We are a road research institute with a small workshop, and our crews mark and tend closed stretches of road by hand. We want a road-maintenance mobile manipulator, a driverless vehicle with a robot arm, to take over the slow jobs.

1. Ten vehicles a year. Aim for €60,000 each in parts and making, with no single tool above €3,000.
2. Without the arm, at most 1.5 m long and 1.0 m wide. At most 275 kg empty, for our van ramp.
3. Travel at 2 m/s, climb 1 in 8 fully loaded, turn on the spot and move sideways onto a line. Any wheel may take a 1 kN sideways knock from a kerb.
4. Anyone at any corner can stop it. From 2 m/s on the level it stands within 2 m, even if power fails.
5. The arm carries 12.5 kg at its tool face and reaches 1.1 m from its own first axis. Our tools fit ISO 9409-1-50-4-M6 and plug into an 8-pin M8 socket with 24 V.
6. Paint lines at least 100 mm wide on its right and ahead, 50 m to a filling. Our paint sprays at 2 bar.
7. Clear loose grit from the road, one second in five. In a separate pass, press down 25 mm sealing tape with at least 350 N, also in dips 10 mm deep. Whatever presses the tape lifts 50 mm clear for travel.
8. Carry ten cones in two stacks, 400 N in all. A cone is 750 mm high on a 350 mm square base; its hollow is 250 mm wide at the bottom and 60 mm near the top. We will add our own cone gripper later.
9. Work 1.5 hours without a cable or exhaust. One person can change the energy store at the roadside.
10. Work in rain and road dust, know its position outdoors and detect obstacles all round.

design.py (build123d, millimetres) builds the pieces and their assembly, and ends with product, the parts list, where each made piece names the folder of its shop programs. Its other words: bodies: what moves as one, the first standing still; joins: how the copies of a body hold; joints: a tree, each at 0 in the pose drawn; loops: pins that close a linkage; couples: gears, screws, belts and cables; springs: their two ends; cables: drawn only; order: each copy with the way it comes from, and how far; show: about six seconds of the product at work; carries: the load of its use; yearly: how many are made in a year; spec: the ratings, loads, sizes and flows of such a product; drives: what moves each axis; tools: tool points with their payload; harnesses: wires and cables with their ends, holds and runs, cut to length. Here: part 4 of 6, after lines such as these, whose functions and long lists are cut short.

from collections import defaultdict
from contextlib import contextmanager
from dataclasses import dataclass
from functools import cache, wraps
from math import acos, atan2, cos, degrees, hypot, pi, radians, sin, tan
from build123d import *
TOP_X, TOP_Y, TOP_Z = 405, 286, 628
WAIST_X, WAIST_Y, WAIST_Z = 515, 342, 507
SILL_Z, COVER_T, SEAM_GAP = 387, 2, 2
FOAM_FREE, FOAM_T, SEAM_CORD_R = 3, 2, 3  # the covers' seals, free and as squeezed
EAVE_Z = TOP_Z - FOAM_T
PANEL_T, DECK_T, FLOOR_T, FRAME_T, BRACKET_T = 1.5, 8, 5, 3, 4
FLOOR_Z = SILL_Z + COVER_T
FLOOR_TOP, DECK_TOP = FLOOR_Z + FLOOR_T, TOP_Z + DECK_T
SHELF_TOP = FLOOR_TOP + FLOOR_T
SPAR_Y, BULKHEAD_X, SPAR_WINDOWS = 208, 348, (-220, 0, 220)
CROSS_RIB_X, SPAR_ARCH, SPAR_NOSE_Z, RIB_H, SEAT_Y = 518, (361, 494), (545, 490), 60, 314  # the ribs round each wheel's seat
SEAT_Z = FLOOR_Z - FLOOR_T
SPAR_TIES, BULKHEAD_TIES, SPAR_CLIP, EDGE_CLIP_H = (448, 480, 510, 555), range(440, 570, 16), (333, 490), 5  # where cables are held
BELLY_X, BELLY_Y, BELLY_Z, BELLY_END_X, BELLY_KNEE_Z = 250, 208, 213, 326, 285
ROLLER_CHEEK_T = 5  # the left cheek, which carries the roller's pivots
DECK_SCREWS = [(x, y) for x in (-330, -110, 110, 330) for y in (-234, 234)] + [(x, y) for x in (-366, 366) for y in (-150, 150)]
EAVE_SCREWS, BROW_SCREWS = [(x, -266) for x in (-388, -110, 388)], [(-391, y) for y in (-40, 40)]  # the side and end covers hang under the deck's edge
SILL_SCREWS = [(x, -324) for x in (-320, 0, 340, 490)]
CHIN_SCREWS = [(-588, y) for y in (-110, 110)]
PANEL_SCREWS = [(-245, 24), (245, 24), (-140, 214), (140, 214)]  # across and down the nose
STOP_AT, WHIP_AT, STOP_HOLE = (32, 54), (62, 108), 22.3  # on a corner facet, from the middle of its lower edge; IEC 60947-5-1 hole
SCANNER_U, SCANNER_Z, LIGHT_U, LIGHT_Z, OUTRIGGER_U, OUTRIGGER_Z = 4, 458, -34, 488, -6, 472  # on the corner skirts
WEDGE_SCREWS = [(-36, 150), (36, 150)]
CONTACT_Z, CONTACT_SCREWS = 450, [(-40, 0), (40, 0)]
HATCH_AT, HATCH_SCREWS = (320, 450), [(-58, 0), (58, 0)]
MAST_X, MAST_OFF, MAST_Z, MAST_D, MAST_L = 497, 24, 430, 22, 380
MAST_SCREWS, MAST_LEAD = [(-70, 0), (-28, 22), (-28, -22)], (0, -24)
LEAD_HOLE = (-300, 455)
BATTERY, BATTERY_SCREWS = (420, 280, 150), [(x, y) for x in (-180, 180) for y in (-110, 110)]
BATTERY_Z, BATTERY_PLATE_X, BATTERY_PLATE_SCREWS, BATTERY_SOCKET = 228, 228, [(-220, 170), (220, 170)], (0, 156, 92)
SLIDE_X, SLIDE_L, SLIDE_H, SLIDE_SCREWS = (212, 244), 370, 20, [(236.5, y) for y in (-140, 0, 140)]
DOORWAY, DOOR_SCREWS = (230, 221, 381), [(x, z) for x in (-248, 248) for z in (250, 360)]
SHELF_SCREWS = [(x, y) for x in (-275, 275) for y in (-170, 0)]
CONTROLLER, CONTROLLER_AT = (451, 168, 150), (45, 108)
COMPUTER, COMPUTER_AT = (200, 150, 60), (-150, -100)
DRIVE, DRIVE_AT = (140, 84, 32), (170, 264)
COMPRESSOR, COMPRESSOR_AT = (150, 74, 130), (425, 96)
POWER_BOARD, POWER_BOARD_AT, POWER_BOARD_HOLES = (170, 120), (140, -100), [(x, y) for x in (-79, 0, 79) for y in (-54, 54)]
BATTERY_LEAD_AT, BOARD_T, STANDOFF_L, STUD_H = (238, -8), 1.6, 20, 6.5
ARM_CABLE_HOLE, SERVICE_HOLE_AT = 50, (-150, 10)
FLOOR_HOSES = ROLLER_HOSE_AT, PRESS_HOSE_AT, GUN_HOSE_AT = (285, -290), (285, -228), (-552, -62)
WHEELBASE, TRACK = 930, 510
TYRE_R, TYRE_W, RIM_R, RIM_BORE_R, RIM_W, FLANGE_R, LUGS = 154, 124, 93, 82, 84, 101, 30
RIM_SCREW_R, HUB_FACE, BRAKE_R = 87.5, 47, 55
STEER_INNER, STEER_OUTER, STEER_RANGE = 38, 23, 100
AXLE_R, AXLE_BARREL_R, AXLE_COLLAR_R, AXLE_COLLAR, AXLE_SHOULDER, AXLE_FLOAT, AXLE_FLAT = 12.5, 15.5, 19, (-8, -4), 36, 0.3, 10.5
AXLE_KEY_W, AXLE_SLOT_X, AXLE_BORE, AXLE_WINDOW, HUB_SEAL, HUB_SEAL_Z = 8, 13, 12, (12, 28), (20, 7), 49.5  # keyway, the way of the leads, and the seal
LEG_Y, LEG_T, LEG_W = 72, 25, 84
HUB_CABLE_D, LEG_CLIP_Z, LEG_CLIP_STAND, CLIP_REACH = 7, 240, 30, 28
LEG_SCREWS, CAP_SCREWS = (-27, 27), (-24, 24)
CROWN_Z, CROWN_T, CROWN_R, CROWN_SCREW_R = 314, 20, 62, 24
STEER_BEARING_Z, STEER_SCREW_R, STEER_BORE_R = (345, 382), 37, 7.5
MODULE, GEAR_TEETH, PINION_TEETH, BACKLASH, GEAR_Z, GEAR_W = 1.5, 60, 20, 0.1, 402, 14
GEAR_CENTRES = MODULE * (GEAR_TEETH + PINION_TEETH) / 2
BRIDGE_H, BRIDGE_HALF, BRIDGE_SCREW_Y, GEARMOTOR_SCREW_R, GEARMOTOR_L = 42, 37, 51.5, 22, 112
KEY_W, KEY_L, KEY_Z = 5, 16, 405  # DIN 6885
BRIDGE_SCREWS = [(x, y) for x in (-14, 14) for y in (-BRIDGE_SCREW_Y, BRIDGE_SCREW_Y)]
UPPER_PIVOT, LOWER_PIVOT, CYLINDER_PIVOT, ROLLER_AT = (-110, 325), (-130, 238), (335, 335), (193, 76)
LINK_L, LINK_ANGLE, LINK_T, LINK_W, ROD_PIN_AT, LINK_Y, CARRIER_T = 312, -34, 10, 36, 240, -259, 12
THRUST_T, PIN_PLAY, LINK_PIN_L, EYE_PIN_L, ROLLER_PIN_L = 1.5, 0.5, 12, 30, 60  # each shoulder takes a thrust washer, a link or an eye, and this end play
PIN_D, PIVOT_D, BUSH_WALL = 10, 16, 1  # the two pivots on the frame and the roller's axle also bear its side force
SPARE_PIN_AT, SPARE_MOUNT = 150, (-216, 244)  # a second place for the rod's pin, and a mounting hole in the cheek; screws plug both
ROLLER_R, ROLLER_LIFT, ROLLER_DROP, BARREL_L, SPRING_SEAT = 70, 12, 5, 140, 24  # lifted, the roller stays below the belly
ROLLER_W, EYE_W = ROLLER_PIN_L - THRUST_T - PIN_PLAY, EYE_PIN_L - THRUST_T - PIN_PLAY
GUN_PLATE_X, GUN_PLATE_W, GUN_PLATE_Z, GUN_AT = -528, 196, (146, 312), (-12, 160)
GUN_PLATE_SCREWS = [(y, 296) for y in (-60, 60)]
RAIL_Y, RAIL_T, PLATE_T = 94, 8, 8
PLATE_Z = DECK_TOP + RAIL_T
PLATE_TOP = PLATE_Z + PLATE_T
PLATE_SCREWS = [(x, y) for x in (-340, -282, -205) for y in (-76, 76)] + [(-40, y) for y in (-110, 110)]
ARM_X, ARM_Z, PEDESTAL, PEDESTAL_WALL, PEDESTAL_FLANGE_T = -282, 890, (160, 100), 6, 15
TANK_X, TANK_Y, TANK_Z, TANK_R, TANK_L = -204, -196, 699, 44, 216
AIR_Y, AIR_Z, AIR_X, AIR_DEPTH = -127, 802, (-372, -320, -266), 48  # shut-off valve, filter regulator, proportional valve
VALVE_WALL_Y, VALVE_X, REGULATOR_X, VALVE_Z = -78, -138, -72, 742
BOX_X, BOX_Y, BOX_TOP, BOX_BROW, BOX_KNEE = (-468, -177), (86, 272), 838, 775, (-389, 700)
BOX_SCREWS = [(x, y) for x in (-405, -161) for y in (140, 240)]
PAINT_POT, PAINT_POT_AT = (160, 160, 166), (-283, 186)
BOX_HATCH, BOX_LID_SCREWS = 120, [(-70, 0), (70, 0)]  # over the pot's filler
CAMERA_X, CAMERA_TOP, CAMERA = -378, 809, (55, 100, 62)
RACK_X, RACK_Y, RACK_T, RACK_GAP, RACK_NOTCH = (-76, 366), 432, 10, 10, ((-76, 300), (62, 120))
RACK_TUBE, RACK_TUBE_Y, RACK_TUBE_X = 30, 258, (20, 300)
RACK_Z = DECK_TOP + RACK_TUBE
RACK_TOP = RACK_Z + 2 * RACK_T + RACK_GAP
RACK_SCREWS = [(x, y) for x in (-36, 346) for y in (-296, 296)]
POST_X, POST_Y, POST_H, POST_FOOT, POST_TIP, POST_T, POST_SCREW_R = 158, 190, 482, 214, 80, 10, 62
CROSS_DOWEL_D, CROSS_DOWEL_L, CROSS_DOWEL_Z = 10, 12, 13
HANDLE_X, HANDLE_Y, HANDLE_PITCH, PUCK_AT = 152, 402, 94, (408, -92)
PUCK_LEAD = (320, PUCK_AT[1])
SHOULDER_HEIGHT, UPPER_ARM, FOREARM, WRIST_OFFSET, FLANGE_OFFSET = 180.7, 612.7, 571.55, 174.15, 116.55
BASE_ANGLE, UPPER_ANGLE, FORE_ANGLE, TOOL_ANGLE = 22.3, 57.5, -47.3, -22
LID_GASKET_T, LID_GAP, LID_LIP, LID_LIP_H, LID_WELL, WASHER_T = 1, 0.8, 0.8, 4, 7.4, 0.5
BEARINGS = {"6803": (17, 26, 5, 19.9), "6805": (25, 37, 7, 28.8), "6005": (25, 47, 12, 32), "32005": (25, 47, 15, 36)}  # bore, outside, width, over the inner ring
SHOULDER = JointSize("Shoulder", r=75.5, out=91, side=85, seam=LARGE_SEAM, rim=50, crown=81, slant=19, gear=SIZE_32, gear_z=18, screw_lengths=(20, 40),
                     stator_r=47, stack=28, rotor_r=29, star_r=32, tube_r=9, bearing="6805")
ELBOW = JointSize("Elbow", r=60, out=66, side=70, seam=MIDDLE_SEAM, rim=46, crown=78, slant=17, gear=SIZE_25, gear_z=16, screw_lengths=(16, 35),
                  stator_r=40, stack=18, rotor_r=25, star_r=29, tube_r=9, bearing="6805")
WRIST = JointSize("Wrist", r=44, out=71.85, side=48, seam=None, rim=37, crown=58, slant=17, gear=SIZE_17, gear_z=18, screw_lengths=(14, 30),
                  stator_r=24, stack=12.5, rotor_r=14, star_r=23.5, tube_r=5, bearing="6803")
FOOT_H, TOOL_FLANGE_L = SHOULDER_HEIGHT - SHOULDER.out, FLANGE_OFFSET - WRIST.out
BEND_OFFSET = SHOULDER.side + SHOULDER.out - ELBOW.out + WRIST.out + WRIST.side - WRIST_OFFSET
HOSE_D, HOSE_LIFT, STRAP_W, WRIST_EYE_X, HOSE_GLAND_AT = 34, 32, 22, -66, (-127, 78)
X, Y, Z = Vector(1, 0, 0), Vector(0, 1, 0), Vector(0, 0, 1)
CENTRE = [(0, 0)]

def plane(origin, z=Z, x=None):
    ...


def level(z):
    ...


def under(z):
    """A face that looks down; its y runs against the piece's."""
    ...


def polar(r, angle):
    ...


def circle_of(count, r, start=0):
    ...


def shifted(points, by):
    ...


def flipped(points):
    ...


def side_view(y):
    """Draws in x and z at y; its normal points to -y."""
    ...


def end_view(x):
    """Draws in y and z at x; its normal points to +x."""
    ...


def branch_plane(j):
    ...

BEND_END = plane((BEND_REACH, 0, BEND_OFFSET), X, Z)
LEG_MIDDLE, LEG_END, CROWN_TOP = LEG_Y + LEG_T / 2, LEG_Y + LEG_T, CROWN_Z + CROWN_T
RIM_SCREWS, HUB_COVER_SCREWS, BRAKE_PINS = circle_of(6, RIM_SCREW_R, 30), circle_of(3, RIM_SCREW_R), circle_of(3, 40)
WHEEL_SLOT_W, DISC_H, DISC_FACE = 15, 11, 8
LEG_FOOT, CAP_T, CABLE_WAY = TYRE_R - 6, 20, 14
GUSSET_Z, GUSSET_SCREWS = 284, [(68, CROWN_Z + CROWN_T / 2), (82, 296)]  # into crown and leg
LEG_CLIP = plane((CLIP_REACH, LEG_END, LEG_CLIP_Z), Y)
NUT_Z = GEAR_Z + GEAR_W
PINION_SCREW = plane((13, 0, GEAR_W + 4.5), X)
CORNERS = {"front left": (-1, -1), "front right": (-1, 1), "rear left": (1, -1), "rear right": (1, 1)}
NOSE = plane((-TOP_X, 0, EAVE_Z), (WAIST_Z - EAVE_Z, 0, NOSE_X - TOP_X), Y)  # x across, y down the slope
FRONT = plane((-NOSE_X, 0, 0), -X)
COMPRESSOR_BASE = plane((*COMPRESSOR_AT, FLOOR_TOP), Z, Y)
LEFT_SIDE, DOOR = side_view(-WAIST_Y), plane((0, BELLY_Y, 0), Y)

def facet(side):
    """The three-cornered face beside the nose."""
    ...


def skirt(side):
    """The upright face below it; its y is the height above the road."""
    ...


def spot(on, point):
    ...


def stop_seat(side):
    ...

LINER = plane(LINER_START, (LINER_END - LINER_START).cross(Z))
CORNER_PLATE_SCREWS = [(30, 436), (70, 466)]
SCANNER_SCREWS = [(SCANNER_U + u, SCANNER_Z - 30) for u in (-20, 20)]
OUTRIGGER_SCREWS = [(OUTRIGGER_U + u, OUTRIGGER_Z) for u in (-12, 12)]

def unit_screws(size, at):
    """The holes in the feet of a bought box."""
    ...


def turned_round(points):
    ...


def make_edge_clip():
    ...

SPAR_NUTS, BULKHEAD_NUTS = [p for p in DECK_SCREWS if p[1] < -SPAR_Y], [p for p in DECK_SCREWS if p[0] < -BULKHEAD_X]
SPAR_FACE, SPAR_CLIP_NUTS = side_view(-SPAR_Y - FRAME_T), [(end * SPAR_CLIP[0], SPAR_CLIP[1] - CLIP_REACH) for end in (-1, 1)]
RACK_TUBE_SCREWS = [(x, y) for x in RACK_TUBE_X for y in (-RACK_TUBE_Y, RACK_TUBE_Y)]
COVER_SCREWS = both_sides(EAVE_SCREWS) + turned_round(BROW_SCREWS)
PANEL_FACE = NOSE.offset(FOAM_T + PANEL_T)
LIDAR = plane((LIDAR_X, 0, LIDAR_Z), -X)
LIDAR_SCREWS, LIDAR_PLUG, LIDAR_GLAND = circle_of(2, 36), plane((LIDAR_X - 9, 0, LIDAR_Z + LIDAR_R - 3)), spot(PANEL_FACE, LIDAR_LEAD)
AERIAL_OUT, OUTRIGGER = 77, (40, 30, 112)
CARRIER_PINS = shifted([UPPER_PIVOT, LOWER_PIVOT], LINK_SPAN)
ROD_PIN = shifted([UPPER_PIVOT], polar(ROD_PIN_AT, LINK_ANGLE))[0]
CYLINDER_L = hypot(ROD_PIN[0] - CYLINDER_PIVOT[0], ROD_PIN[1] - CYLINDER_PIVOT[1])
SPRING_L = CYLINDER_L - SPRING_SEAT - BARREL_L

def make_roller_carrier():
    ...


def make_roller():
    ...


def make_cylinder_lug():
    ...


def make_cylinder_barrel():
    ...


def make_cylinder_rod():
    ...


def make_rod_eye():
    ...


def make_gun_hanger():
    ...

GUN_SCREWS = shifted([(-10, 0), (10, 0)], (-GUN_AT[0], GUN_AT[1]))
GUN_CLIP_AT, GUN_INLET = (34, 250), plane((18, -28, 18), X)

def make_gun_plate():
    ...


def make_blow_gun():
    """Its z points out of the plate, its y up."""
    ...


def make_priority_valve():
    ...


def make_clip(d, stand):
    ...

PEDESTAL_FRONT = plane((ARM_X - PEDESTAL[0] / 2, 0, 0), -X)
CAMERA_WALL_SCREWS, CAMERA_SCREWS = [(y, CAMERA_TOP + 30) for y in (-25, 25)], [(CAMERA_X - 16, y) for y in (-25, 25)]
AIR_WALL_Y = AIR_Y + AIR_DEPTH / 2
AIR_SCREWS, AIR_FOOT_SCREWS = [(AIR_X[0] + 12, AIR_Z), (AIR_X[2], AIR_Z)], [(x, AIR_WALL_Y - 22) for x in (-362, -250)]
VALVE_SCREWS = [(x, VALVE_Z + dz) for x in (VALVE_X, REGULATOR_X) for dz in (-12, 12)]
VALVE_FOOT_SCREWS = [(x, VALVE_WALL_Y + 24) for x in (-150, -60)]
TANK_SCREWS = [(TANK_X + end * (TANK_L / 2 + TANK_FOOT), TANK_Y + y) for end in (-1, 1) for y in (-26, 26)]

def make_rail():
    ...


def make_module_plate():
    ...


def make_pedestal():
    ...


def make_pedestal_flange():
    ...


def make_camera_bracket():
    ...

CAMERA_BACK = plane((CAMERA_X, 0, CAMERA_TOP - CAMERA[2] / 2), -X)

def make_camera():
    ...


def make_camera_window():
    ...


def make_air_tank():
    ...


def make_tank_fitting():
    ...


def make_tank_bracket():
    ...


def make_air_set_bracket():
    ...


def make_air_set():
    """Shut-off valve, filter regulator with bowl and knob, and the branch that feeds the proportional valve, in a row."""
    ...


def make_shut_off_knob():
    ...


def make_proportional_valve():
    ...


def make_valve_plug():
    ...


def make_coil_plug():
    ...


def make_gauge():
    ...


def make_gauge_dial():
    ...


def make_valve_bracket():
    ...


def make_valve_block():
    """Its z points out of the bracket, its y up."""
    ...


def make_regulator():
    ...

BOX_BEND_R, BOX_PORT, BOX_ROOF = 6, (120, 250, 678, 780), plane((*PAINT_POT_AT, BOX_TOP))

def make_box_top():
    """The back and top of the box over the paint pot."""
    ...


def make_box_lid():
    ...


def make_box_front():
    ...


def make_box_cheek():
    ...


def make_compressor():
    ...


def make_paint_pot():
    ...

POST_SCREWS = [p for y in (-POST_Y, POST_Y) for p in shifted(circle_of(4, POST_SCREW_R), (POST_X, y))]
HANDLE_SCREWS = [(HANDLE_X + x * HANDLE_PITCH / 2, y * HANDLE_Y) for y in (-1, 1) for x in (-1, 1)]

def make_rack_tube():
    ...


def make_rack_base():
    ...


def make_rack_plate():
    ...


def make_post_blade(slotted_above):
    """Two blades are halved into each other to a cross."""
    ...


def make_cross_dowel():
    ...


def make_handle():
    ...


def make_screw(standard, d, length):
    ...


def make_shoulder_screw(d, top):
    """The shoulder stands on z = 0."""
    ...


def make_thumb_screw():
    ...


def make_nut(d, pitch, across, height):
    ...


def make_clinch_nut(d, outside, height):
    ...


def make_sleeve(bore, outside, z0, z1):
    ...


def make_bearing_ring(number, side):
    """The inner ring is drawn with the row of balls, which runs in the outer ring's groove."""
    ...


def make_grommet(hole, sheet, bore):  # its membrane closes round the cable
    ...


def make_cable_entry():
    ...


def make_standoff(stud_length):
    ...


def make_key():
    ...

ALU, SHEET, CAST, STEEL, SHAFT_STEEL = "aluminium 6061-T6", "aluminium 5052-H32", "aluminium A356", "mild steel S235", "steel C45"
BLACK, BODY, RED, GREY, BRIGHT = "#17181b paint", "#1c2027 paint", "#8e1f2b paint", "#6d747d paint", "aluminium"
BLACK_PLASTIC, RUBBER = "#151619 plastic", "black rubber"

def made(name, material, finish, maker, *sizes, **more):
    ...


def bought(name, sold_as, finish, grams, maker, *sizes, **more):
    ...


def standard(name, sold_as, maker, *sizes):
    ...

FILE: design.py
made("Roller carrier", STEEL, BLACK, make_roller_carrier)
made("Roller", "acetal (POM)", BLACK_PLASTIC, make_roller)
made("Cylinder lug", STEEL, BLACK, make_cylinder_lug)
AIR_CYLINDER = "double-acting pneumatic cylinder, bore 32, stroke 63, 6 bar, with a lock at the retracted end"
bought("Cylinder barrel", AIR_CYLINDER, BRIGHT, 520, make_cylinder_barrel)
bought("Cylinder rod", AIR_CYLINDER, "chrome", 160, make_cylinder_rod)
bought("Rod eye", "rod eye M10, bore 10, with spring seat", "blackened steel", 80, make_rod_eye)
made("Roller spring", "stainless steel 304", "stainless steel", make_sleeve, 18, 22, 0, SPRING_L)
made("Gun hanger", STEEL, BLACK, make_gun_hanger)

made("Gun plate", ALU, BRIGHT, make_gun_plate)
# The jet takes 60 l/min and the compressor gives 15, so the gun blows for one second in four
bought("Blow gun", "air blow gun with a 1 mm jet, 6 bar", "#2b2e33 paint", 280, make_blow_gun)
bought("Priority valve", "in-line pressure-holding valve for 6 mm tube, shut below 5 bar", "nickel", 25, make_priority_valve)
bought("Hose clip", "stand-off hose clip 6 mm", BLACK_PLASTIC, 6, make_clip, 6, 19)
for name, hole, sheet, bore in (("Cover", 10, COVER_T, 6.4), ("Floor", 14, FLOOR_T, 6.4), ("Deck", 14, DECK_T, 3)):
    bought(f"{name} grommet", f"grommet for a {hole} mm hole in {sheet} mm sheet", RUBBER, 1, make_grommet, hole, sheet, bore, material="rubber EPDM")
bought("Cable entry", "split grommet for seven cables, 50 mm hole", RUBBER, 25, make_cable_entry, material="rubber EPDM")
bought("Deck seal", "self-adhesive closed-cell foam ring 54 x 78 x 11", RUBBER, 4, make_sleeve, 54, 78, 0, 11, material="foam EPDM")  # the module plate squeezes it by a quarter
bought("Edge clip", "edge clip for 3 mm sheet, with a bridge for a cable tie", BLACK_PLASTIC, 1, make_edge_clip)
bought("Cable clip", "stand-off cable clip 7 mm", BLACK_PLASTIC, 7, make_clip, HUB_CABLE_D, LEG_CLIP_STAND)

made("Rail", ALU, BLACK, make_rail)
made("Module plate", ALU, BRIGHT, make_module_plate)
made("Pedestal", ALU, BRIGHT, make_pedestal)
made("Pedestal flange", ALU, BRIGHT, make_pedestal_flange)
made("Camera bracket", SHEET, BRIGHT, make_camera_bracket)
CAMERA_UNIT, AIR_UNIT = "stereo camera, USB, 5 V 3 W", "air service unit G1/4: shut-off valve, filter regulator, gauge and proportional valve 24 V 3 W"
REGULATOR_UNIT = "pressure regulator G1/4 with gauge"
bought("Camera", CAMERA_UNIT, BLACK_PLASTIC, 260, make_camera)
bought("Camera window", CAMERA_UNIT, "#3d4249 plastic", 10, make_camera_window)
bought("Air tank", "air reservoir 1 l, 10 bar", "#0f62c4 paint", 900, make_air_tank)
bought("Tank fitting", "push-in tee for 8 mm tube, one port plugged", "nickel", 35, make_tank_fitting)
made("Tank bracket", SHEET, BRIGHT, make_tank_bracket)
made("Air set bracket", SHEET, "#565d63 paint", make_air_set_bracket)
bought("Air set", AIR_UNIT, "#8f979c paint", 850, make_air_set)
bought("Shut-off knob", AIR_UNIT, "#c43c1c plastic", 20, make_shut_off_knob)
bought("Proportional valve", AIR_UNIT, BLACK_PLASTIC, 300, make_proportional_valve)
bought("Valve plug", AIR_UNIT, "nickel", 30, make_valve_plug)
bought("Coil plug", AIR_UNIT, "white plastic", 20, make_coil_plug)
bought("Air set gauge", AIR_UNIT, BLACK_PLASTIC, 45, make_gauge)
bought("Air set dial", AIR_UNIT, "white plastic", 3, make_gauge_dial)
made("Valve bracket", SHEET, BLACK, make_valve_bracket)
bought("Valve block", "manifold of two 3/2 solenoid valves, normally closed, and one 5/2 with spring return, 24 V 1 W each", "#30383a plastic", 280, make_valve_block)
bought("Regulator", REGULATOR_UNIT, BLACK_PLASTIC, 190, make_regulator)
bought("Regulator gauge", REGULATOR_UNIT, BLACK_PLASTIC, 45, make_gauge)
bought("Regulator dial", REGULATOR_UNIT, "white plastic", 3, make_gauge_dial)
made("Box top", SHEET, BODY, make_box_top)
made("Box front", SHEET, BODY, make_box_front)
made("Box cheek", SHEET, BODY, make_box_cheek)
made("Box lid", SHEET, BODY, make_box_lid)
bought("Thumb screw", "knurled thumb screw DIN 653 M4x8", "blackened steel", 6, make_thumb_screw)
bought("Compressor", "piston compressor 48 V 150 W, 8 bar, with pressure switch, check and relief valves", BRIGHT, 2400, make_compressor)
bought("Paint pot", "paint pressure pot 2.5 l, 4 bar, with 70 mm filler, dip tube and relief valve", "stainless steel", 1900, make_paint_pot)
made("Rack tube", "aluminium 6063-T6", BLACK, make_rack_tube)
made("Rack base", ALU, BRIGHT, make_rack_base)
made("Rack plate", ALU, BRIGHT, make_rack_plate)
made("Post blade", ALU, "#8b8a86 paint", make_post_blade, True)
made("Post cross blade", ALU, "#8b8a86 paint", make_post_blade, False)
bought("Rack spacer", "spacer 6.4 x 20 x 10", BRIGHT, 8, make_sleeve, 6.4, 20, 0, RACK_GAP)
bought("Cross dowel", "cross dowel M5, 10 x 12, slotted", "zinc steel", 6, make_cross_dowel)
bought("Handle", "bridge handle, 94 mm centres, M5", BLACK_PLASTIC, 45, make_handle)

for number, (bore, outside, width, over) in BEARINGS.items():
    for side, sizes, grams in (("inner", (bore, over), 70), ("outer", (over + 0.2, outside), 45)):
        if number == "32005":
            bought(f"Bearing {number} {side} ring", "tapered roller bearing 32005, 25x47x15", "steel", grams, make_sleeve, *sizes, 0, width)
        else:
            standard(f"Bearing {number} {side} ring", f"BEARING {number}", make_bearing_ring, number, side)
for length in (LINK_PIN_L, EYE_PIN_L):
    bought(f"Shoulder screw 10x{length}", f"shoulder screw 10 x {length}, thread M8 x 8 with locking patch, 12.9", "zinc steel", 14 + length // 2, make_shoulder_screw, PIN_D, length)
PIVOT_SCREW = f"Shoulder screw {PIVOT_D}x{LINK_PIN_L}"
bought(PIVOT_SCREW, f"shoulder screw {PIVOT_D} x {LINK_PIN_L}, thread M12 x 18 with locking patch, 12.9", "blackened steel", 68, make_shoulder_screw, PIVOT_D, LINK_PIN_L)
ROLLER_SCREW = f"Shoulder screw {PIVOT_D}x{ROLLER_PIN_L}"
bought(ROLLER_SCREW, f"shoulder screw {PIVOT_D} x {ROLLER_PIN_L}, thread M12 x 18 with locking patch, 12.9", "blackened steel", 145, make_shoulder_screw, PIVOT_D, ROLLER_PIN_L)
bought("Steering nut", "self-locking thin nut M24x1.5", "zinc steel", 60, make_nut, 24, 1.5, 36, 12)
standard("Tank nut", "ISO4035 M20x1.5", make_nut, 20, 1.5, 30, 10)
standard("Whip nut", "ISO4035 M10", make_nut, 10, 1.5, 16, 5)
standard("Gland nut", "ISO4035 M12", make_nut, 12, 1.75, 18, 6)
standard("Sealing washer", "NYLON M3", make_sleeve, 3.2, 7, 0, WASHER_T)
for d, outside, height in ((4, 7.9, 2), (6, 11, 4)):
    standard(f"Clinch nut M{d}", f"CLINCH M{d}", make_clinch_nut, d, outside, height)
for d, length in ((4, 6), (5, 10), (6, 8), (10, 12), (12, 12)):
    standard(f"Insert M{d}", f"INSERT M{d}x{length}", make_sleeve, d, d + 1, -length, 0)
bought("Standoff", "hexagon standoff M3 x 20 with a 12 mm stud", "brass", 4, make_standoff, 12)
bought("Shelf standoff", "hexagon standoff M3 x 20 with a 5 mm stud", "brass", 4, make_standoff, 5)
bought("Key", "parallel key DIN 6885 A 5x5x16", "steel", 3, make_key)


# ======== Assembly: each copy's place, body, joins and step, in the order of fitting
# Screws in metal are set with medium thread locker, and the hub covers with flange sealant. "glue" is retaining compound in motors and hubs, epoxy in arm tubes, mast and lance, and the backing of strips and foam.
PLACES, BODIES = defaultdict(list), defaultdict(list, chassis=[])
JOINS, JOINTS, COUPLES, DRIVES, LOOPS, ORDER = [], [], [], [], [], []
BENCHES = [ORDER]
SCREW_NAMES = {"ISO4762": "Cap screw", "ISO7380": "Button screw", "ISO10642": "Countersunk screw", "ISO4026": "Set screw"}
CAP, BUTTON, SUNK, GRUB = SCREW_NAMES
HERE, HALF_TURN, OVER = Location(), Rot(0, 0, 180), Rot(180, 0, 0)


def located(place):
    return place.location if isinstance(place, Plane) else place


def point(place, *xyz):
    return (located(place) * Pos(*xyz)).position


def way_of(place, v=Z):
    return point(place, *v) - point(place, 0, 0, 0)


def copy(name, place, body="chassis", **joins):
    """A copy of a piece; joins are given as kind=other copy."""
    PLACES[name].append(located(place))
    label = f"{name}-{len(PLACES[name])}"
    BODIES[body].append(label)
    JOINS.extend([label, other, kind] for kind, others in joins.items() for other in ([others] if isinstance(others, str) else others))
    return label


def step(labels, way=Z, travel=180, **how):
    BENCHES[-1].append({"put": labels, **(how or ({"from": way, "travel": travel} if BENCHES[-1] else {}))})
    return labels


def put(name, place, body="chassis", way=None, travel=180, **joins):
    """Fits one copy, along its own z unless a way is given."""
    return step([copy(name, place, body, **joins)], way_of(place) if way is None else way, travel)[0]


def wrap(name, place, body, **joins):
    step([copy(name, place, body, **joins)], in_place="wound")  # a closed rubber ring, stretched over the link onto its seam


def screws(kind, d, length, face, points=CENTRE, body="chassis", deep=0, **how):
    name = standard(f"{SCREW_NAMES[kind]} M{d}x{length}", f"{kind} M{d}x{length}", make_screw, kind, d, length)
    return step([copy(name, located(face) * Pos(*p), body) for p in points], way_of(face), length + 5 + deep, **how)


def dowels(d, length, face, points, body, host):
    name = standard(f"Dowel {d}x{length}", f"ISO2338 {d}x{length}", make_sleeve, 0, d, 0, length)
    step([copy(name, face * Pos(*p), body, press=host) for p in points], way_of(face))


def behind(face, depth, at=(0, 0)):
    """The back of a wall, for what is fitted from there."""
    return located(face) * Pos(*at, -depth) * OVER


def clinch_nuts(sheet, face, points, thickness=COVER_T, d=4):
    step([copy(f"Clinch nut M{d}", behind(face, thickness, p), press=sheet) for p in points], -way_of(face), 20)


@contextmanager
def group(name, way=Z, travel=150, **how):
    BENCHES.append([])
    yield
    steps = BENCHES.pop()
    first = not BENCHES[-1]
    BENCHES[-1].append({"group": name, "steps": steps})
    BENCHES[-1].append({"put": ["@" + name], **({} if first else how or {"from": way, "travel": travel})})


def hinge(name, on, moves, place, span=None, **more):
    JOINTS.append({"name": name, "type": "hinge", "on": on, "moves": moves, "at": point(place, 0, 0, 0), "axis": way_of(place), **({"range": span} if span else {}), **more})


def bearing(number, place, seat, seat_body, shaft_body, way):
    """Presses a bearing into its seat, and gives its inner ring."""
    return step([copy(f"Bearing {number} inner ring", place, shaft_body), copy(f"Bearing {number} outer ring", place, seat_body, press=seat)], way)[0]


def shaft_bearing(number, place, shaft, shaft_body, seat_body, way):
    """Presses a bearing on its shaft, and gives its outer ring."""
    return step([copy(f"Bearing {number} inner ring", place, shaft_body, press=shaft), copy(f"Bearing {number} outer ring", place, seat_body)], way)[1]


def unit(name, size, at, z):
    label = put(name, Pos(*at, z))
    screws(CAP, 4, 8, level(z + 3), unit_screws(size, at))
    return label


def board_on_standoffs(name, place, holes, body="chassis"):
    step([copy("Shelf standoff", place * Pos(*p), body) for p in holes], way_of(place))
    board = put(name, place * Pos(0, 0, STANDOFF_L), body)
    screws(BUTTON, 3, 6, place * Pos(0, 0, STANDOFF_L + BOARD_T), holes, body)
    return board


def fit_frame():
    """MIG stitch welds; the frame is powder coated as one."""
    # The clinch nuts are pressed in before their sheets are welded, but follow them in the order
    floor = put("Floor", level(FLOOR_Z))
    spars = [put("Spar", turn, weld=floor) for turn in (HERE, HALF_TURN)]
    for spar, turn in zip(spars, (HERE, HALF_TURN)):
        bulkhead = put("Bulkhead", turn, weld=[floor, *spars])
        clinch_nuts(bulkhead, turn * Pos(0, 0, TOP_Z), BULKHEAD_NUTS, FRAME_T, 6)
        clinch_nuts(spar, turn * Pos(0, 0, TOP_Z), SPAR_NUTS, FRAME_T, 6)
        clinch_nuts(spar, turn * SPAR_FACE.location, SPAR_CLIP_NUTS, FRAME_T)
        put("Recess liner", turn * LINER.location, way=Z, weld=floor)
        put("Cross rib", turn * end_view(CROSS_RIB_X).location * Pos(0, FLOOR_TOP), way=way_of(turn, X), weld=[floor, *spars])
    for sx, sy in CORNERS.values():
        put("Corner rib", plane((sx * (BULKHEAD_X + FRAME_T / 2) - sy * FRAME_T / 2, 0, FLOOR_TOP), X * sy), way=Y * sy, weld=[floor, spars[sy > 0]])
        put("Wheel seat", plane((sx * WHEELBASE / 2, sy * TRACK / 2, SEAT_Z if sx == sy else FLOOR_Z), Z * sx * sy, X * sx), way=-Z, weld=floor)
    tray = put("Battery tray", HERE, way=-Z, weld=floor)
    cheek = put("Belly cheek", side_view(ROLLER_CHEEK_T - BELLY_Y), way=-Z, weld=[floor, tray])
    clinch_nuts(put("Door cheek", DOOR.offset(-FRAME_T), way=-Z, weld=[floor, tray]), DOOR, DOOR_SCREWS, FRAME_T)
    for pivot in (UPPER_PIVOT, LOWER_PIVOT):
        put("Pivot boss", spot(side_view(-BELLY_Y), pivot), weld=cheek)
    put("Cylinder lug", spot(side_view(EYE_Y + CARRIER_T), CYLINDER_PIVOT), way=-Z, weld=floor)
    put("Gun hanger", HERE, way=-Z, weld=floor)
    for turn in (HERE, HALF_TURN):
        put("Corner plate", turn * LINER.location)
        screws(BUTTON, 3, 6, turn * LINER.offset(COVER_T).location, CORNER_PLATE_SCREWS)
    step([copy("Floor grommet", Pos(*p, FLOOR_Z + FLOOR_T / 2)) for p in FLOOR_HOSES])


def fit_wheel_module(corner):
    sx, sy = CORNERS[corner]
    steer = -sx * (STEER_INNER if sy < 0 else STEER_OUTER)
    fixed = Pos(sx * WHEELBASE / 2, sy * TRACK / 2)
    turning = fixed * Rot(0, 0, steer + 180 * (sy > 0))
    hub = turning * plane((0, 0, TYRE_R), Y, Z).location
    inward, fork, wheel, pinion_body = way_of(hub), f"{corner} fork", f"{corner} wheel", f"{corner} pinion"
    with group(f"{corner} module", -Z):
        with group(f"{corner} hub"):
            axle = put("Axle", hub, fork)
            brake = put("Wheel brake", hub, fork, -inward, glue=axle)
            stator = put("Hub stator", hub, fork, glue=axle)
            grommet = put("Axle grommet", hub * Pos(0, 0, LEG_END), fork, press=axle)
            with group(f"{corner} rim", inward):  # its bearing floats, and slides along the axle before the magnets reach the stator
                cover = put("Inner hub cover", hub, wheel)
                bearing("6005", hub * Pos(0, 0, AXLE_SHOULDER), cover, wheel, fork, -inward)
                put("Hub seal", hub * Pos(0, 0, HUB_SEAL_Z) * OVER, wheel, inward, press=cover)
                rim = put("Rim", hub, wheel, -inward)
                magnets = put("Hub magnet ring", hub, wheel, -inward, glue=rim)
                screws(CAP, 5, 16, hub * Pos(0, 0, HUB_FACE), RIM_SCREWS, wheel)
            with group(f"{corner} outer cover", -inward):
                cover = put("Outer hub cover", hub * OVER, wheel)
                JOINS.append([bearing("6005", hub * OVER * Pos(0, 0, AXLE_SHOULDER), cover, wheel, fork, inward), axle, "glue"])
                put("Wheel brake disc", hub, wheel, glue=cover)
            outside = hub * OVER * Pos(0, 0, HUB_FACE)
            screws(SUNK, 4, 12, outside, HUB_COVER_SCREWS, wheel)
            put("Tyre", hub, wheel, -inward, press=rim)
            put("Wheel disc", outside, wheel)
            screws(CAP, 5, 20, outside * Pos(0, 0, 4), RIM_SCREWS, wheel)
            screws(BUTTON, 4, 8, outside * Pos(0, 0, DISC_FACE), body=wheel)
        put("Leg", turning, fork)
        clip = put("Cable clip", turning * LEG_CLIP.location, fork)
        screws(CAP, 4, 10, turning * LEG_CLIP.offset(3).location, body=fork)
        cap = turning * Pos(0, LEG_MIDDLE, TYRE_R - AXLE_FLAT) * OVER
        put("Axle cap", cap, fork)
        screws(CAP, 8, 40, cap * Pos(0, 0, CAP_T), [(x, 0) for x in CAP_SCREWS], fork)
        with group(f"{corner} crown"):
            put("Crown", turning * Pos(0, 0, CROWN_Z), fork)
            shaft = put("Steering shaft", turning, fork)
            screws(CAP, 6, 20, turning * under(CROWN_Z + 7).location, circle_of(4, CROWN_SCREW_R, 45), fork)
        screws(CAP, 8, 30, turning * Pos(0, LEG_MIDDLE, CROWN_TOP - 9), [(x, 0) for x in LEG_SCREWS], fork)
        for side in (-1, 1):
            put("Gusset", turning * end_view(side * LEG_W / 2 - FRAME_T * (side < 0)).location, fork, way_of(turning, X * side))
            screws(BUTTON, 4, 8, turning * plane(X * side * (LEG_W / 2 + FRAME_T), X * side).location, [(side * y, z) for y, z in GUSSET_SCREWS], fork)
        with group(f"{corner} head"):
            housing = put("Steering housing", fixed)
            for z, way in zip(STEER_BEARING_Z, (-Z, Z)):
                JOINS.append([bearing("32005", fixed * Pos(0, 0, z), housing, "chassis", fork, way), shaft, "press"])
            carrier = put("Seal carrier", fixed, way=-Z, press=housing)
            put("Steering seal", fixed * Pos(0, 0, CROWN_TOP + 2), way=-Z, press=carrier)
    put("Key", turning * Pos(AXLE_R - 3, 0, KEY_Z), fork, way_of(turning, X), 20)
    screws(CAP, 6, 25, fixed * Pos(0, 0, FLOOR_TOP), circle_of(4, STEER_SCREW_R, 45))
    gear, = step([copy("Steering gear", turning * Pos(0, 0, GEAR_Z), fork)], path=[Z * 35, Y * sy * 4, Z * 150])
    put("Steering nut", turning * Pos(0, 0, NUT_Z), fork)  # sets the preload of the two bearings
    bridge = fixed * Pos(-sx * GEAR_CENTRES, 0, FLOOR_TOP)
    ratio = GEAR_TEETH / PINION_TEETH
    meshed = bridge * Rot(0, 0, 180 * (sx > 0) + (180 / PINION_TEETH - steer * ratio) % (360 / PINION_TEETH))
    with group(f"{corner} steering drive", path=[X * sx * -20, Y * sy * 14, Z * 150]):
        put("Motor bridge", bridge)
        motor = step([copy("Steering motor", bridge * Pos(0, 0, BRIDGE_H)), copy("Steering motor shaft", meshed * Pos(0, 0, BRIDGE_H), pinion_body)])
        screws(CAP, 5, 10, behind(bridge, BRACKET_T - BRIDGE_H), circle_of(4, GEARMOTOR_SCREW_R, 45))
        pinion = put("Steering pinion", meshed * Pos(0, 0, GEAR_Z - FLOOR_TOP), pinion_body, -Z)
        screws(GRUB, 5, 5, meshed * Pos(-0.5, 0, GEAR_Z - FLOOR_TOP) * PINION_SCREW.location, body=pinion_body)
    screws(CAP, 5, 10, bridge * Pos(0, 0, BRACKET_T), BRIDGE_SCREWS)
    post = plane((sx * SPAR_CLIP[0], sy * (SPAR_Y + FRAME_T), SPAR_CLIP[1] - CLIP_REACH), Y * sy, Z)
    spar_clip = put("Cable clip", post)
    screws(CAP, 4, 8, post.offset(3))
    hinge(f"{corner} steering", "chassis", fork, fixed * Pos(0, 0, STEER_BEARING_Z[0]), [-STEER_RANGE - steer, STEER_RANGE - steer])
    hinge(pinion_body, "chassis", pinion_body, bridge * Pos(0, 0, BRIDGE_H))
    hinge(wheel, fork, wheel, hub if sy > 0 else hub * OVER)
    COUPLES.append({"follows": pinion_body, "drive": f"{corner} steering", "ratio": -ratio, "between": [pinion, gear]})
    DRIVES.append({"joint": f"{corner} steering", "by": motor, "rated": 21, "peak": 55, "speed": 180})
    DRIVES.append({"joint": wheel, "by": [stator, magnets], "rated": 20, "peak": 50, "speed": 930, "brake": True})
    return dict(turning=turning, hub=hub, stator=stator, brake=brake, grommet=grommet, motor=motor[0], clip=clip, spar_clip=spar_clip)


EYE_Y = LINK_Y - PIN_PLAY / 2 - LINK_T
CYLINDER = plane((CYLINDER_PIVOT[0], EYE_Y - (EYE_W + PIN_PLAY) / 2, CYLINDER_PIVOT[1]), (ROD_PIN[0] - CYLINDER_PIVOT[0], 0, ROD_PIN[1] - CYLINDER_PIVOT[1]), Y).location * Rot(0, 0, 90)


def fit_pin(length, face, body="chassis"):
    put("Thrust washer", located(face) * Pos(0, 0, length - THRUST_T), body)
    put(f"Shoulder screw 10x{length}", face, body)


def fit_roller():
    """A parallelogram keeps the carrier upright; air presses the roller down with 400 N, into dips to 16 deep. With its valve off the cylinder lifts it, and locks."""
    face, eyes = side_view(LINK_Y), side_view(EYE_Y)
    axle = behind(face, CARRIER_T, ROLLER_AT)
    with group("roller linkage", -Y):
        put("Roller carrier", spot(face.offset(-CARRIER_T), ROLLER_AT), "carrier")
        put("Pivot washer", axle, "carrier")
        put("Roller", axle * Pos(0, 0, THRUST_T + PIN_PLAY / 2), "roller")
        put(ROLLER_SCREW, axle, "carrier")
        for name, pivot, pin in zip(("Upper link", "Lower link"), (UPPER_PIVOT, LOWER_PIVOT), CARRIER_PINS):
            place = face.location * Pos(*pivot, PIN_PLAY / 2) * Rot(0, 0, LINK_ANGLE)
            link = put(name, place, name.lower())
            step([copy(bush, place * Pos(x, 0), name.lower(), press=link) for bush, x in (("Pivot bush", 0), ("Link bush", LINK_L))], -Y)
            fit_pin(LINK_PIN_L, spot(face, pin), "carrier")
    for pivot in (UPPER_PIVOT, LOWER_PIVOT):
        put("Pivot washer", spot(face.offset(LINK_PIN_L - THRUST_T), pivot))
        put(PIVOT_SCREW, spot(face, pivot))
    with group("roller cylinder", -Y):
        cylinder = step([copy("Cylinder barrel", CYLINDER, "barrel"), copy("Cylinder rod", CYLINDER, "rod")])
        put("Roller spring", CYLINDER * Pos(0, 0, BARREL_L), "rod")
        put("Rod eye", CYLINDER * Pos(0, 0, CYLINDER_L - SPRING_SEAT), "rod")
    fit_pin(EYE_PIN_L, spot(eyes, CYLINDER_PIVOT))
    fit_pin(EYE_PIN_L, spot(eyes, ROD_PIN), "upper link")
    screws(BUTTON, 8, 10, face.offset(PIN_PLAY / 2 + LINK_T), shifted([UPPER_PIVOT], polar(SPARE_PIN_AT, LINK_ANGLE)), "upper link")
    screws(BUTTON, 5, 8, side_view(-BELLY_Y), [SPARE_MOUNT])
    hinge("roller lift", "chassis", "upper link", spot(face, UPPER_PIVOT), [-ROLLER_DROP, ROLLER_LIFT])
    hinge("lower link", "chassis", "lower link", spot(face, LOWER_PIVOT))
    hinge("carrier", "upper link", "carrier", spot(face, CARRIER_PINS[0]))
    hinge("roller", "carrier", "roller", axle)
    hinge("barrel", "chassis", "barrel", spot(eyes, CYLINDER_PIVOT))
    JOINTS.append({"name": "rod", "type": "slide", "on": "barrel", "moves": "rod", "at": point(CYLINDER, 0, 0, BARREL_L), "axis": way_of(CYLINDER)})
    LOOPS.append({"between": ["lower link", "carrier"], "at": point(face, *CARRIER_PINS[1]), "axis": Y})
    LOOPS.append({"between": ["rod", "upper link"], "at": point(eyes, *ROD_PIN), "axis": Y})
    DRIVES.append({"joint": "roller lift", "by": cylinder, "rated": 70, "peak": 85, "speed": 30})


def fit_blow_gun():
    face = plane((GUN_PLATE_X, 0, 0), -X)
    with group("blow gun", -X):
        put("Gun plate", face)
        gun = spot(face.offset(FLOOR_T), (-GUN_AT[0], GUN_AT[1])).location
        put("Blow gun", gun)
        put("Priority valve", gun * GUN_INLET.location)
        screws(BUTTON, 5, 12, behind(face, 0), flipped(GUN_SCREWS))
        put("Hose clip", spot(face.offset(FLOOR_T), GUN_CLIP_AT))
        screws(CAP, 4, 8, face.offset(FLOOR_T + 3), [GUN_CLIP_AT])
    screws(BUTTON, 5, 10, face.offset(FLOOR_T), GUN_PLATE_SCREWS)


def fit_electrics():
    step([copy("Battery slide", turn) for turn in (HERE, HALF_TURN)])
    screws(BUTTON, 6, 20, under(BELLY_Z), turned_round(SLIDE_SCREWS))
    put("Shelf", level(FLOOR_TOP))
    screws(BUTTON, 5, 10, level(SHELF_TOP), SHELF_SCREWS)
    unit("Arm controller", CONTROLLER, CONTROLLER_AT, SHELF_TOP)
    unit("Computer", COMPUTER, COMPUTER_AT, SHELF_TOP)
    for sx, sy in CORNERS.values():
        unit("Wheel drive", DRIVE, (sx * DRIVE_AT[0], sy * DRIVE_AT[1]), FLOOR_TOP)
    board_on_standoffs("Power board", Pos(*POWER_BOARD_AT, SHELF_TOP), POWER_BOARD_HOLES)
    put("Compressor", COMPRESSOR_BASE)
    screws(CAP, 4, 8, COMPRESSOR_BASE.offset(3), unit_screws(COMPRESSOR, (0, 0)))
    with group("battery", Y, 2 * BELLY_Y + 10):
        put("Battery plate", level(BATTERY_Z - FLOOR_T))
        put("Battery", level(BATTERY_Z))
        screws(SUNK, 6, 16, under(BATTERY_Z - FLOOR_T), BATTERY_SCREWS)
    screws(BUTTON, 5, 16, under(BELLY_Z), flipped(BATTERY_PLATE_SCREWS))


def fit_battery_door():
    put("Door gasket", DOOR, travel=40, glue="Door cheek-1")
    put("Battery door", DOOR.offset(FOAM_T), travel=40)
    screws(BUTTON, 4, 12, DOOR.offset(FOAM_T + FRAME_T), DOOR_SCREWS)


SCANNER = spot(skirt(-1), (SCANNER_U, SCANNER_Z)).location
OUTRIGGER_ROOT = spot(skirt(1), (OUTRIGGER_U, OUTRIGGER_Z)).location
WHIP = spot(facet(1), (-WHIP_AT[0], WHIP_AT[1]))
MAST_FOOT = Pos(MAST_X, -WAIST_Y - MAST_OFF, MAST_Z - 5)


def fit_end_cover(name, turn):
    with group(name.lower(), way_of(turn, -X)):
        cover = put(name, turn)
        clinch_nuts(cover, turn * NOSE.location, PANEL_SCREWS)
        clinch_nuts(cover, turn * Pos(0, 0, EAVE_Z), BROW_SCREWS)
        for side in (-1, 1):
            seat = turn * stop_seat(side).location
            put("Stop collar", seat)
            put("Stop button", seat)
            put("Stop contacts", seat * Pos(0, 0, -COVER_T), way=-way_of(seat))
            put(f"{'Long' if side > 0 else 'Short'} seam cord", turn, way=way_of(turn, X), travel=20, glue=cover)
        put("Light strip", turn * spot(skirt(-1), (LIGHT_U, LIGHT_Z)).location, glue=cover)
        put("Scanner bracket", turn * SCANNER)
        step([copy("Scanner", turn * SCANNER), copy("Scanner hood", turn * SCANNER)], way_of(turn * SCANNER))
        screws(BUTTON, 4, 10, turn * behind(skirt(-1), COVER_T), flipped(SCANNER_SCREWS))
        if turn is HERE:
            put("Whip", WHIP)
            put("Whip nut", behind(WHIP, COVER_T))
            put("Outrigger", OUTRIGGER_ROOT)
            put("Outrigger backing", skirt(1).offset(-COVER_T - FRAME_T), way=-skirt(1).z_dir, travel=20)
            screws(BUTTON, 5, 12, behind(skirt(1), COVER_T + FRAME_T), flipped(OUTRIGGER_SCREWS))
            put("Cover grommet", OUTRIGGER_ROOT * Pos(0, -45, -COVER_T / 2))
            put("Aerial", Pos(point(OUTRIGGER_ROOT, 0, OUTRIGGER[1] / 2, AERIAL_OUT)))
            contacts = spot(FRONT, (0, CONTACT_Z)).location
            charger = put("Charging block", contacts)
            step([copy("Charging contact", contacts * Pos(0, y, 8), press=charger) for y in (-12, 12)], -X)  # they come fitted in their block
            screws(BUTTON, 4, 8, behind(contacts, COVER_T), CONTACT_SCREWS)
        else:
            seat = turn * spot(FRONT, (0, CONTACT_Z)).location
            put("Main switch handle", seat)
            put("Main switch", seat * Pos(0, 0, -COVER_T), way=-X)
    screws(BUTTON, 5, 8, turn * under(SILL_Z).location, CHIN_SCREWS)


def fit_covers():
    fit_end_cover("Front cover", HERE)
    fit_end_cover("Rear cover", HALF_TURN)
    with group("left cover", -Y):
        cover = put("Left cover", HERE)
        hatch, bracket = spot(LEFT_SIDE, HATCH_AT), spot(LEFT_SIDE, (MAST_X, MAST_Z))
        clinch_nuts(cover, hatch, HATCH_SCREWS)
        clinch_nuts(cover, level(EAVE_Z), EAVE_SCREWS)
        put("Hatch gasket", hatch, glue=cover)
        put("Hatch", hatch.offset(FOAM_T))
        screws(BUTTON, 4, 10, hatch.offset(FOAM_T + COVER_T), HATCH_SCREWS)
        with group("mast bracket", -Y):
            holder = put("Mast bracket", bracket)
            step([copy("Insert M5", behind(bracket, 0, p), press=holder) for p in MAST_SCREWS], Y)
            put("Insert M6", spot(bracket.offset(44), (0, 20)), press=holder)
        put("Mast backing", bracket.offset(-COVER_T - FRAME_T), way=Y)
        screws(BUTTON, 5, 12, behind(bracket, COVER_T + FRAME_T), MAST_SCREWS)
        mast = put("Mast", MAST_FOOT)
        screws(GRUB, 6, 10, bracket.offset(MAST_OFF + MAST_D / 2 + 10), [(0, 20)])
        put("Satellite antenna", MAST_FOOT * Pos(0, 0, MAST_L), glue=mast)
    with group("right cover", Y):
        clinch_nuts(put("Right cover", HALF_TURN), level(EAVE_Z), flipped(EAVE_SCREWS))
    for turn in (HERE, HALF_TURN):
        put("Cover grommet", turn * spot(LEFT_SIDE.offset(-COVER_T / 2), LEAD_HOLE).location)
        screws(BUTTON, 5, 8, turn * under(SILL_Z).location, flipped(SILL_SCREWS), path=[Z * -12, way_of(turn, Y * -60)])


def fit_nose_panels():
    for turn, cover in ((HERE, "Front cover-1"), (HALF_TURN, "Rear cover-1")):
        put("Panel gasket", turn * NOSE.location, glue=cover)
    with group("nose panel", NOSE.z_dir):
        wedge = put("Lidar wedge", PANEL_FACE)
        step([copy("Insert M4", behind(PANEL_FACE, 0, p), press=wedge) for p in WEDGE_SCREWS], -NOSE.z_dir)
        step([copy("Lidar", LIDAR), copy("Lidar dome", LIDAR.offset(62)), copy("Lidar plug", LIDAR_PLUG)], -X)
        screws(CAP, 5, 16, behind(LIDAR, 10), LIDAR_SCREWS)
        put("Nose panel", NOSE.offset(FOAM_T), way=-NOSE.z_dir)
        screws(BUTTON, 4, 8, behind(PANEL_FACE, PANEL_T), flipped(WEDGE_SCREWS))
        put("Panel gland", LIDAR_GLAND, travel=20)
        put("Gland nut", behind(LIDAR_GLAND, PANEL_T))
    put("Tail panel", HALF_TURN * NOSE.offset(FOAM_T).location)
    for turn in (HERE, HALF_TURN):
        screws(BUTTON, 4, 8, turn * PANEL_FACE.location, PANEL_SCREWS)


def fit_deck():
    with group("deck"):
        put("Deck gasket", level(EAVE_Z), way=-Z, glue=put("Deck", level(TOP_Z)))
    screws(SUNK, 6, 16, level(DECK_TOP), DECK_SCREWS)
    screws(SUNK, 4, 16, level(DECK_TOP), COVER_SCREWS)
    put("Deck grommet", Pos(*PUCK_LEAD, TOP_Z + DECK_T / 2))
    step([copy("Deck seal", Pos(*p, DECK_TOP), glue="Deck-1") for p in ((ARM_X, 0), SERVICE_HOLE_AT)])


TANK = plane((TANK_X, TANK_Y, TANK_Z), X, Y).location
TANK_ENDS = [TANK * turn * Pos(0, 0, TANK_L / 2) for turn in (OVER, HERE)]
VALVE_PLUG = plane((AIR_X[2] - 36, AIR_Y, AIR_Z + 124), -X)

def fit_air_module():
    put("Rail", Pos(0, RAIL_Y, DECK_TOP))
    put("Rail", Pos(0, -RAIL_Y, PLATE_Z) * OVER, way=Z)
    with group("pedestal"):  # TIG fillet welds
        plate = put("Module plate", level(PLATE_Z))
        pedestal = put("Pedestal", Pos(ARM_X, 0, PLATE_TOP), weld=plate)
        put("Pedestal flange", Pos(ARM_X, 0, ARM_Z - PEDESTAL_FLANGE_T), weld=pedestal)
    screws(CAP, 8, 25, level(PLATE_TOP), PLATE_SCREWS)
    put("Hose coupling", Pos(*HOSE_GLAND_AT, PLATE_TOP))
    unit("Paint pot", PAINT_POT, PAINT_POT_AT, PLATE_TOP)
    with group("box", path=[Z * 20, Y * 14, Z * 150]):  # TIG corner welds, dressed
        top = put("Box top", HERE)
        clinch_nuts(top, BOX_ROOF, BOX_LID_SCREWS)
        front = put("Box front", HERE, way=-X, weld=top)
        for y, way in ((BOX_Y[0] + COVER_T, -Y), (BOX_Y[1], Y)):
            put("Box cheek", side_view(y), way=way, weld=[top, front])
    screws(BUTTON, 5, 10, level(PLATE_TOP + COVER_T), BOX_SCREWS)
    put("Box lid", BOX_ROOF)
    step([copy("Thumb screw", spot(BOX_ROOF.offset(COVER_T), p)) for p in BOX_LID_SCREWS], travel=15)
    with group("camera", -X):
        step([copy("Camera", CAMERA_BACK), copy("Camera window", CAMERA_BACK.offset(CAMERA[0]))])
        put("Camera bracket", HERE)
        screws(BUTTON, 4, 10, level(CAMERA_TOP + FRAME_T), CAMERA_SCREWS)
    screws(BUTTON, 5, 10, PEDESTAL_FRONT.offset(FRAME_T), CAMERA_WALL_SCREWS)
    feet = level(PLATE_TOP + FRAME_T)
    with group("air set", -Y):
        put("Air set bracket", HERE)
        gauge = spot(side_view(AIR_Y - AIR_DEPTH / 2), (AIR_X[1], AIR_Z))
        step([copy("Air set", Pos(0, AIR_Y, AIR_Z)), copy("Shut-off knob", Pos(AIR_X[0], AIR_Y, AIR_Z + 24)), copy("Proportional valve", Pos(AIR_X[2], AIR_Y, AIR_Z + 24)), copy("Valve plug", VALVE_PLUG),
              copy("Coil plug", plane((AIR_X[2] + 30, AIR_Y - 8, AIR_Z + 84), X)), copy("Air set gauge", gauge), copy("Air set dial", gauge)], -Y)
        screws(BUTTON, 5, 10, behind(side_view(AIR_WALL_Y), BRACKET_T), flipped(AIR_SCREWS))
    screws(BUTTON, 5, 10, level(PLATE_TOP + BRACKET_T), AIR_FOOT_SCREWS)
    with group("valves"):
        wall = side_view(VALVE_WALL_Y)
        put("Valve bracket", HERE)
        put("Valve block", spot(wall, (VALVE_X, VALVE_Z)))
        regulator = spot(wall, (REGULATOR_X, VALVE_Z))
        step([copy("Regulator", regulator), copy("Regulator gauge", regulator.offset(40)), copy("Regulator dial", regulator.offset(40))], -Y)
        screws(BUTTON, 4, 10, behind(wall, FRAME_T), flipped(VALVE_SCREWS))
    screws(BUTTON, 5, 10, feet, VALVE_FOOT_SCREWS)
    with group("tank", -Y):
        put("Air tank", TANK)
        for end, turn in zip(TANK_ENDS, (HALF_TURN, HERE)):
            put("Tank bracket", Pos(end.position.X, TANK_Y, PLATE_TOP) * turn, way=way_of(end))
            put("Tank nut", end * Pos(0, 0, FRAME_T))
            put("Tank fitting", end * Pos(0, 0, 16))
    screws(BUTTON, 5, 10, feet, TANK_SCREWS)


def fit_rack():
    step([copy("Rack tube", Pos(0, y, DECK_TOP + RACK_TUBE / 2)) for y in (-RACK_TUBE_Y, RACK_TUBE_Y)])
    put("Rack base", level(RACK_Z))
    screws(SUNK, 6, 45, level(RACK_Z + RACK_T - 2.5), RACK_TUBE_SCREWS)
    put("Puck antenna", Pos(*PUCK_AT, RACK_Z + RACK_T))
    step([copy("Rack spacer", Pos(*p, RACK_Z + RACK_T)) for p in RACK_SCREWS])
    with group("rack"):
        put("Rack plate", level(RACK_TOP - RACK_T))
        for side in (-1, 1):
            put("Post blade", Pos(POST_X, side * POST_Y, RACK_TOP))
            put("Post cross blade", Pos(POST_X, side * POST_Y, RACK_TOP) * Rot(0, 0, 90), travel=POST_H + 10)
            for turn in (0, -90):
                blade = Pos(POST_X, side * POST_Y, RACK_TOP + CROSS_DOWEL_Z - 0.1) * Rot(0, 0, turn)
                step([copy("Cross dowel", blade * Pos(*p)) for p in circle_of(2, POST_SCREW_R)], way_of(blade, -Y), 20)
            put("Handle", Pos(HANDLE_X, side * HANDLE_Y, RACK_TOP))
        screws(SUNK, 5, 30, under(RACK_TOP - RACK_T), POST_SCREWS)
        screws(SUNK, 5, 20, under(RACK_TOP - RACK_T), HANDLE_SCREWS)
    screws(BUTTON, 6, 30, level(RACK_TOP), RACK_SCREWS)


ACROSS, AHEAD = Vector(polar(1, BASE_ANGLE)), Vector(polar(1, BASE_ANGLE + 90))
UPPER_WAY, FORE_WAY = [AHEAD * cos(radians(a)) + Z * sin(radians(a)) for a in (UPPER_ANGLE, FORE_ANGLE)]


def aimed(place, x):
    """The same place and axis, turned until x points that way."""
    return plane(place.position, way_of(place), x).location


def branch(housing, j):
    return housing * branch_plane(j).location


FOOT = Pos(ARM_X, 0, ARM_Z) * Rot(0, 0, 90)
OUTPUT_1 = FOOT * Pos(0, 0, FOOT_H)
HOUSING_1 = aimed(OUTPUT_1, ACROSS)
OUTPUT_2 = branch(HOUSING_1, SHOULDER)
HOUSING_2 = aimed(OUTPUT_2, UPPER_WAY)
HOUSING_3 = HOUSING_2 * Pos(UPPER_ARM, 0, SHOULDER.out - ELBOW.out) * HALF_TURN
OUTPUT_3 = aimed(HOUSING_3, FORE_WAY)
BEND = OUTPUT_3 * OVER
HOUSING_4 = BEND * Pos(FOREARM, 0, BEND_OFFSET - WRIST.out) * HALF_TURN
OUTPUT_4 = aimed(HOUSING_4, -AHEAD)
HOUSING_5 = OUTPUT_4 * branch_plane(WRIST).location.inverse()
OUTPUT_5 = aimed(HOUSING_5, Z)
HOUSING_6 = OUTPUT_5 * branch_plane(WRIST).location.inverse()
OUTPUT_6 = aimed(HOUSING_6, polar(1, TOOL_ANGLE))
TOOL = OUTPUT_6 * Pos(0, 0, -TOOL_FLANGE_L)
UPPER_ROOT, FORE_ROOT = branch(HOUSING_2, SHOULDER), BEND * BEND_END.location
ELBOW_BENT = UPPER_ANGLE - FORE_ANGLE
LINKS = ["chassis", "turret", "upper arm", "forearm", "wrist 1 link", "wrist 2 link", "tool"]
# Axis: size, housing, output, range, rated and peak N m, degrees a second. The elbow's module turns 360 each way, but its links meet beyond 160
AXES = {"base": (SHOULDER, HOUSING_1, OUTPUT_1, [-360, 360], 281, 330, 120), "shoulder": (SHOULDER, HOUSING_2, OUTPUT_2, [-360, 360], 281, 330, 120),
        "elbow": (ELBOW, HOUSING_3, OUTPUT_3, [ELBOW_BENT - 160, ELBOW_BENT + 160], 140, 150, 180), "wrist 1": (WRIST, HOUSING_4, OUTPUT_4, [-360, 360], 39, 55, 180),
        "wrist 2": (WRIST, HOUSING_5, OUTPUT_5, [-360, 360], 39, 55, 180), "wrist 3": (WRIST, HOUSING_6, OUTPUT_6, [-360, 360], 39, 55, 180)}
MODULES = {}
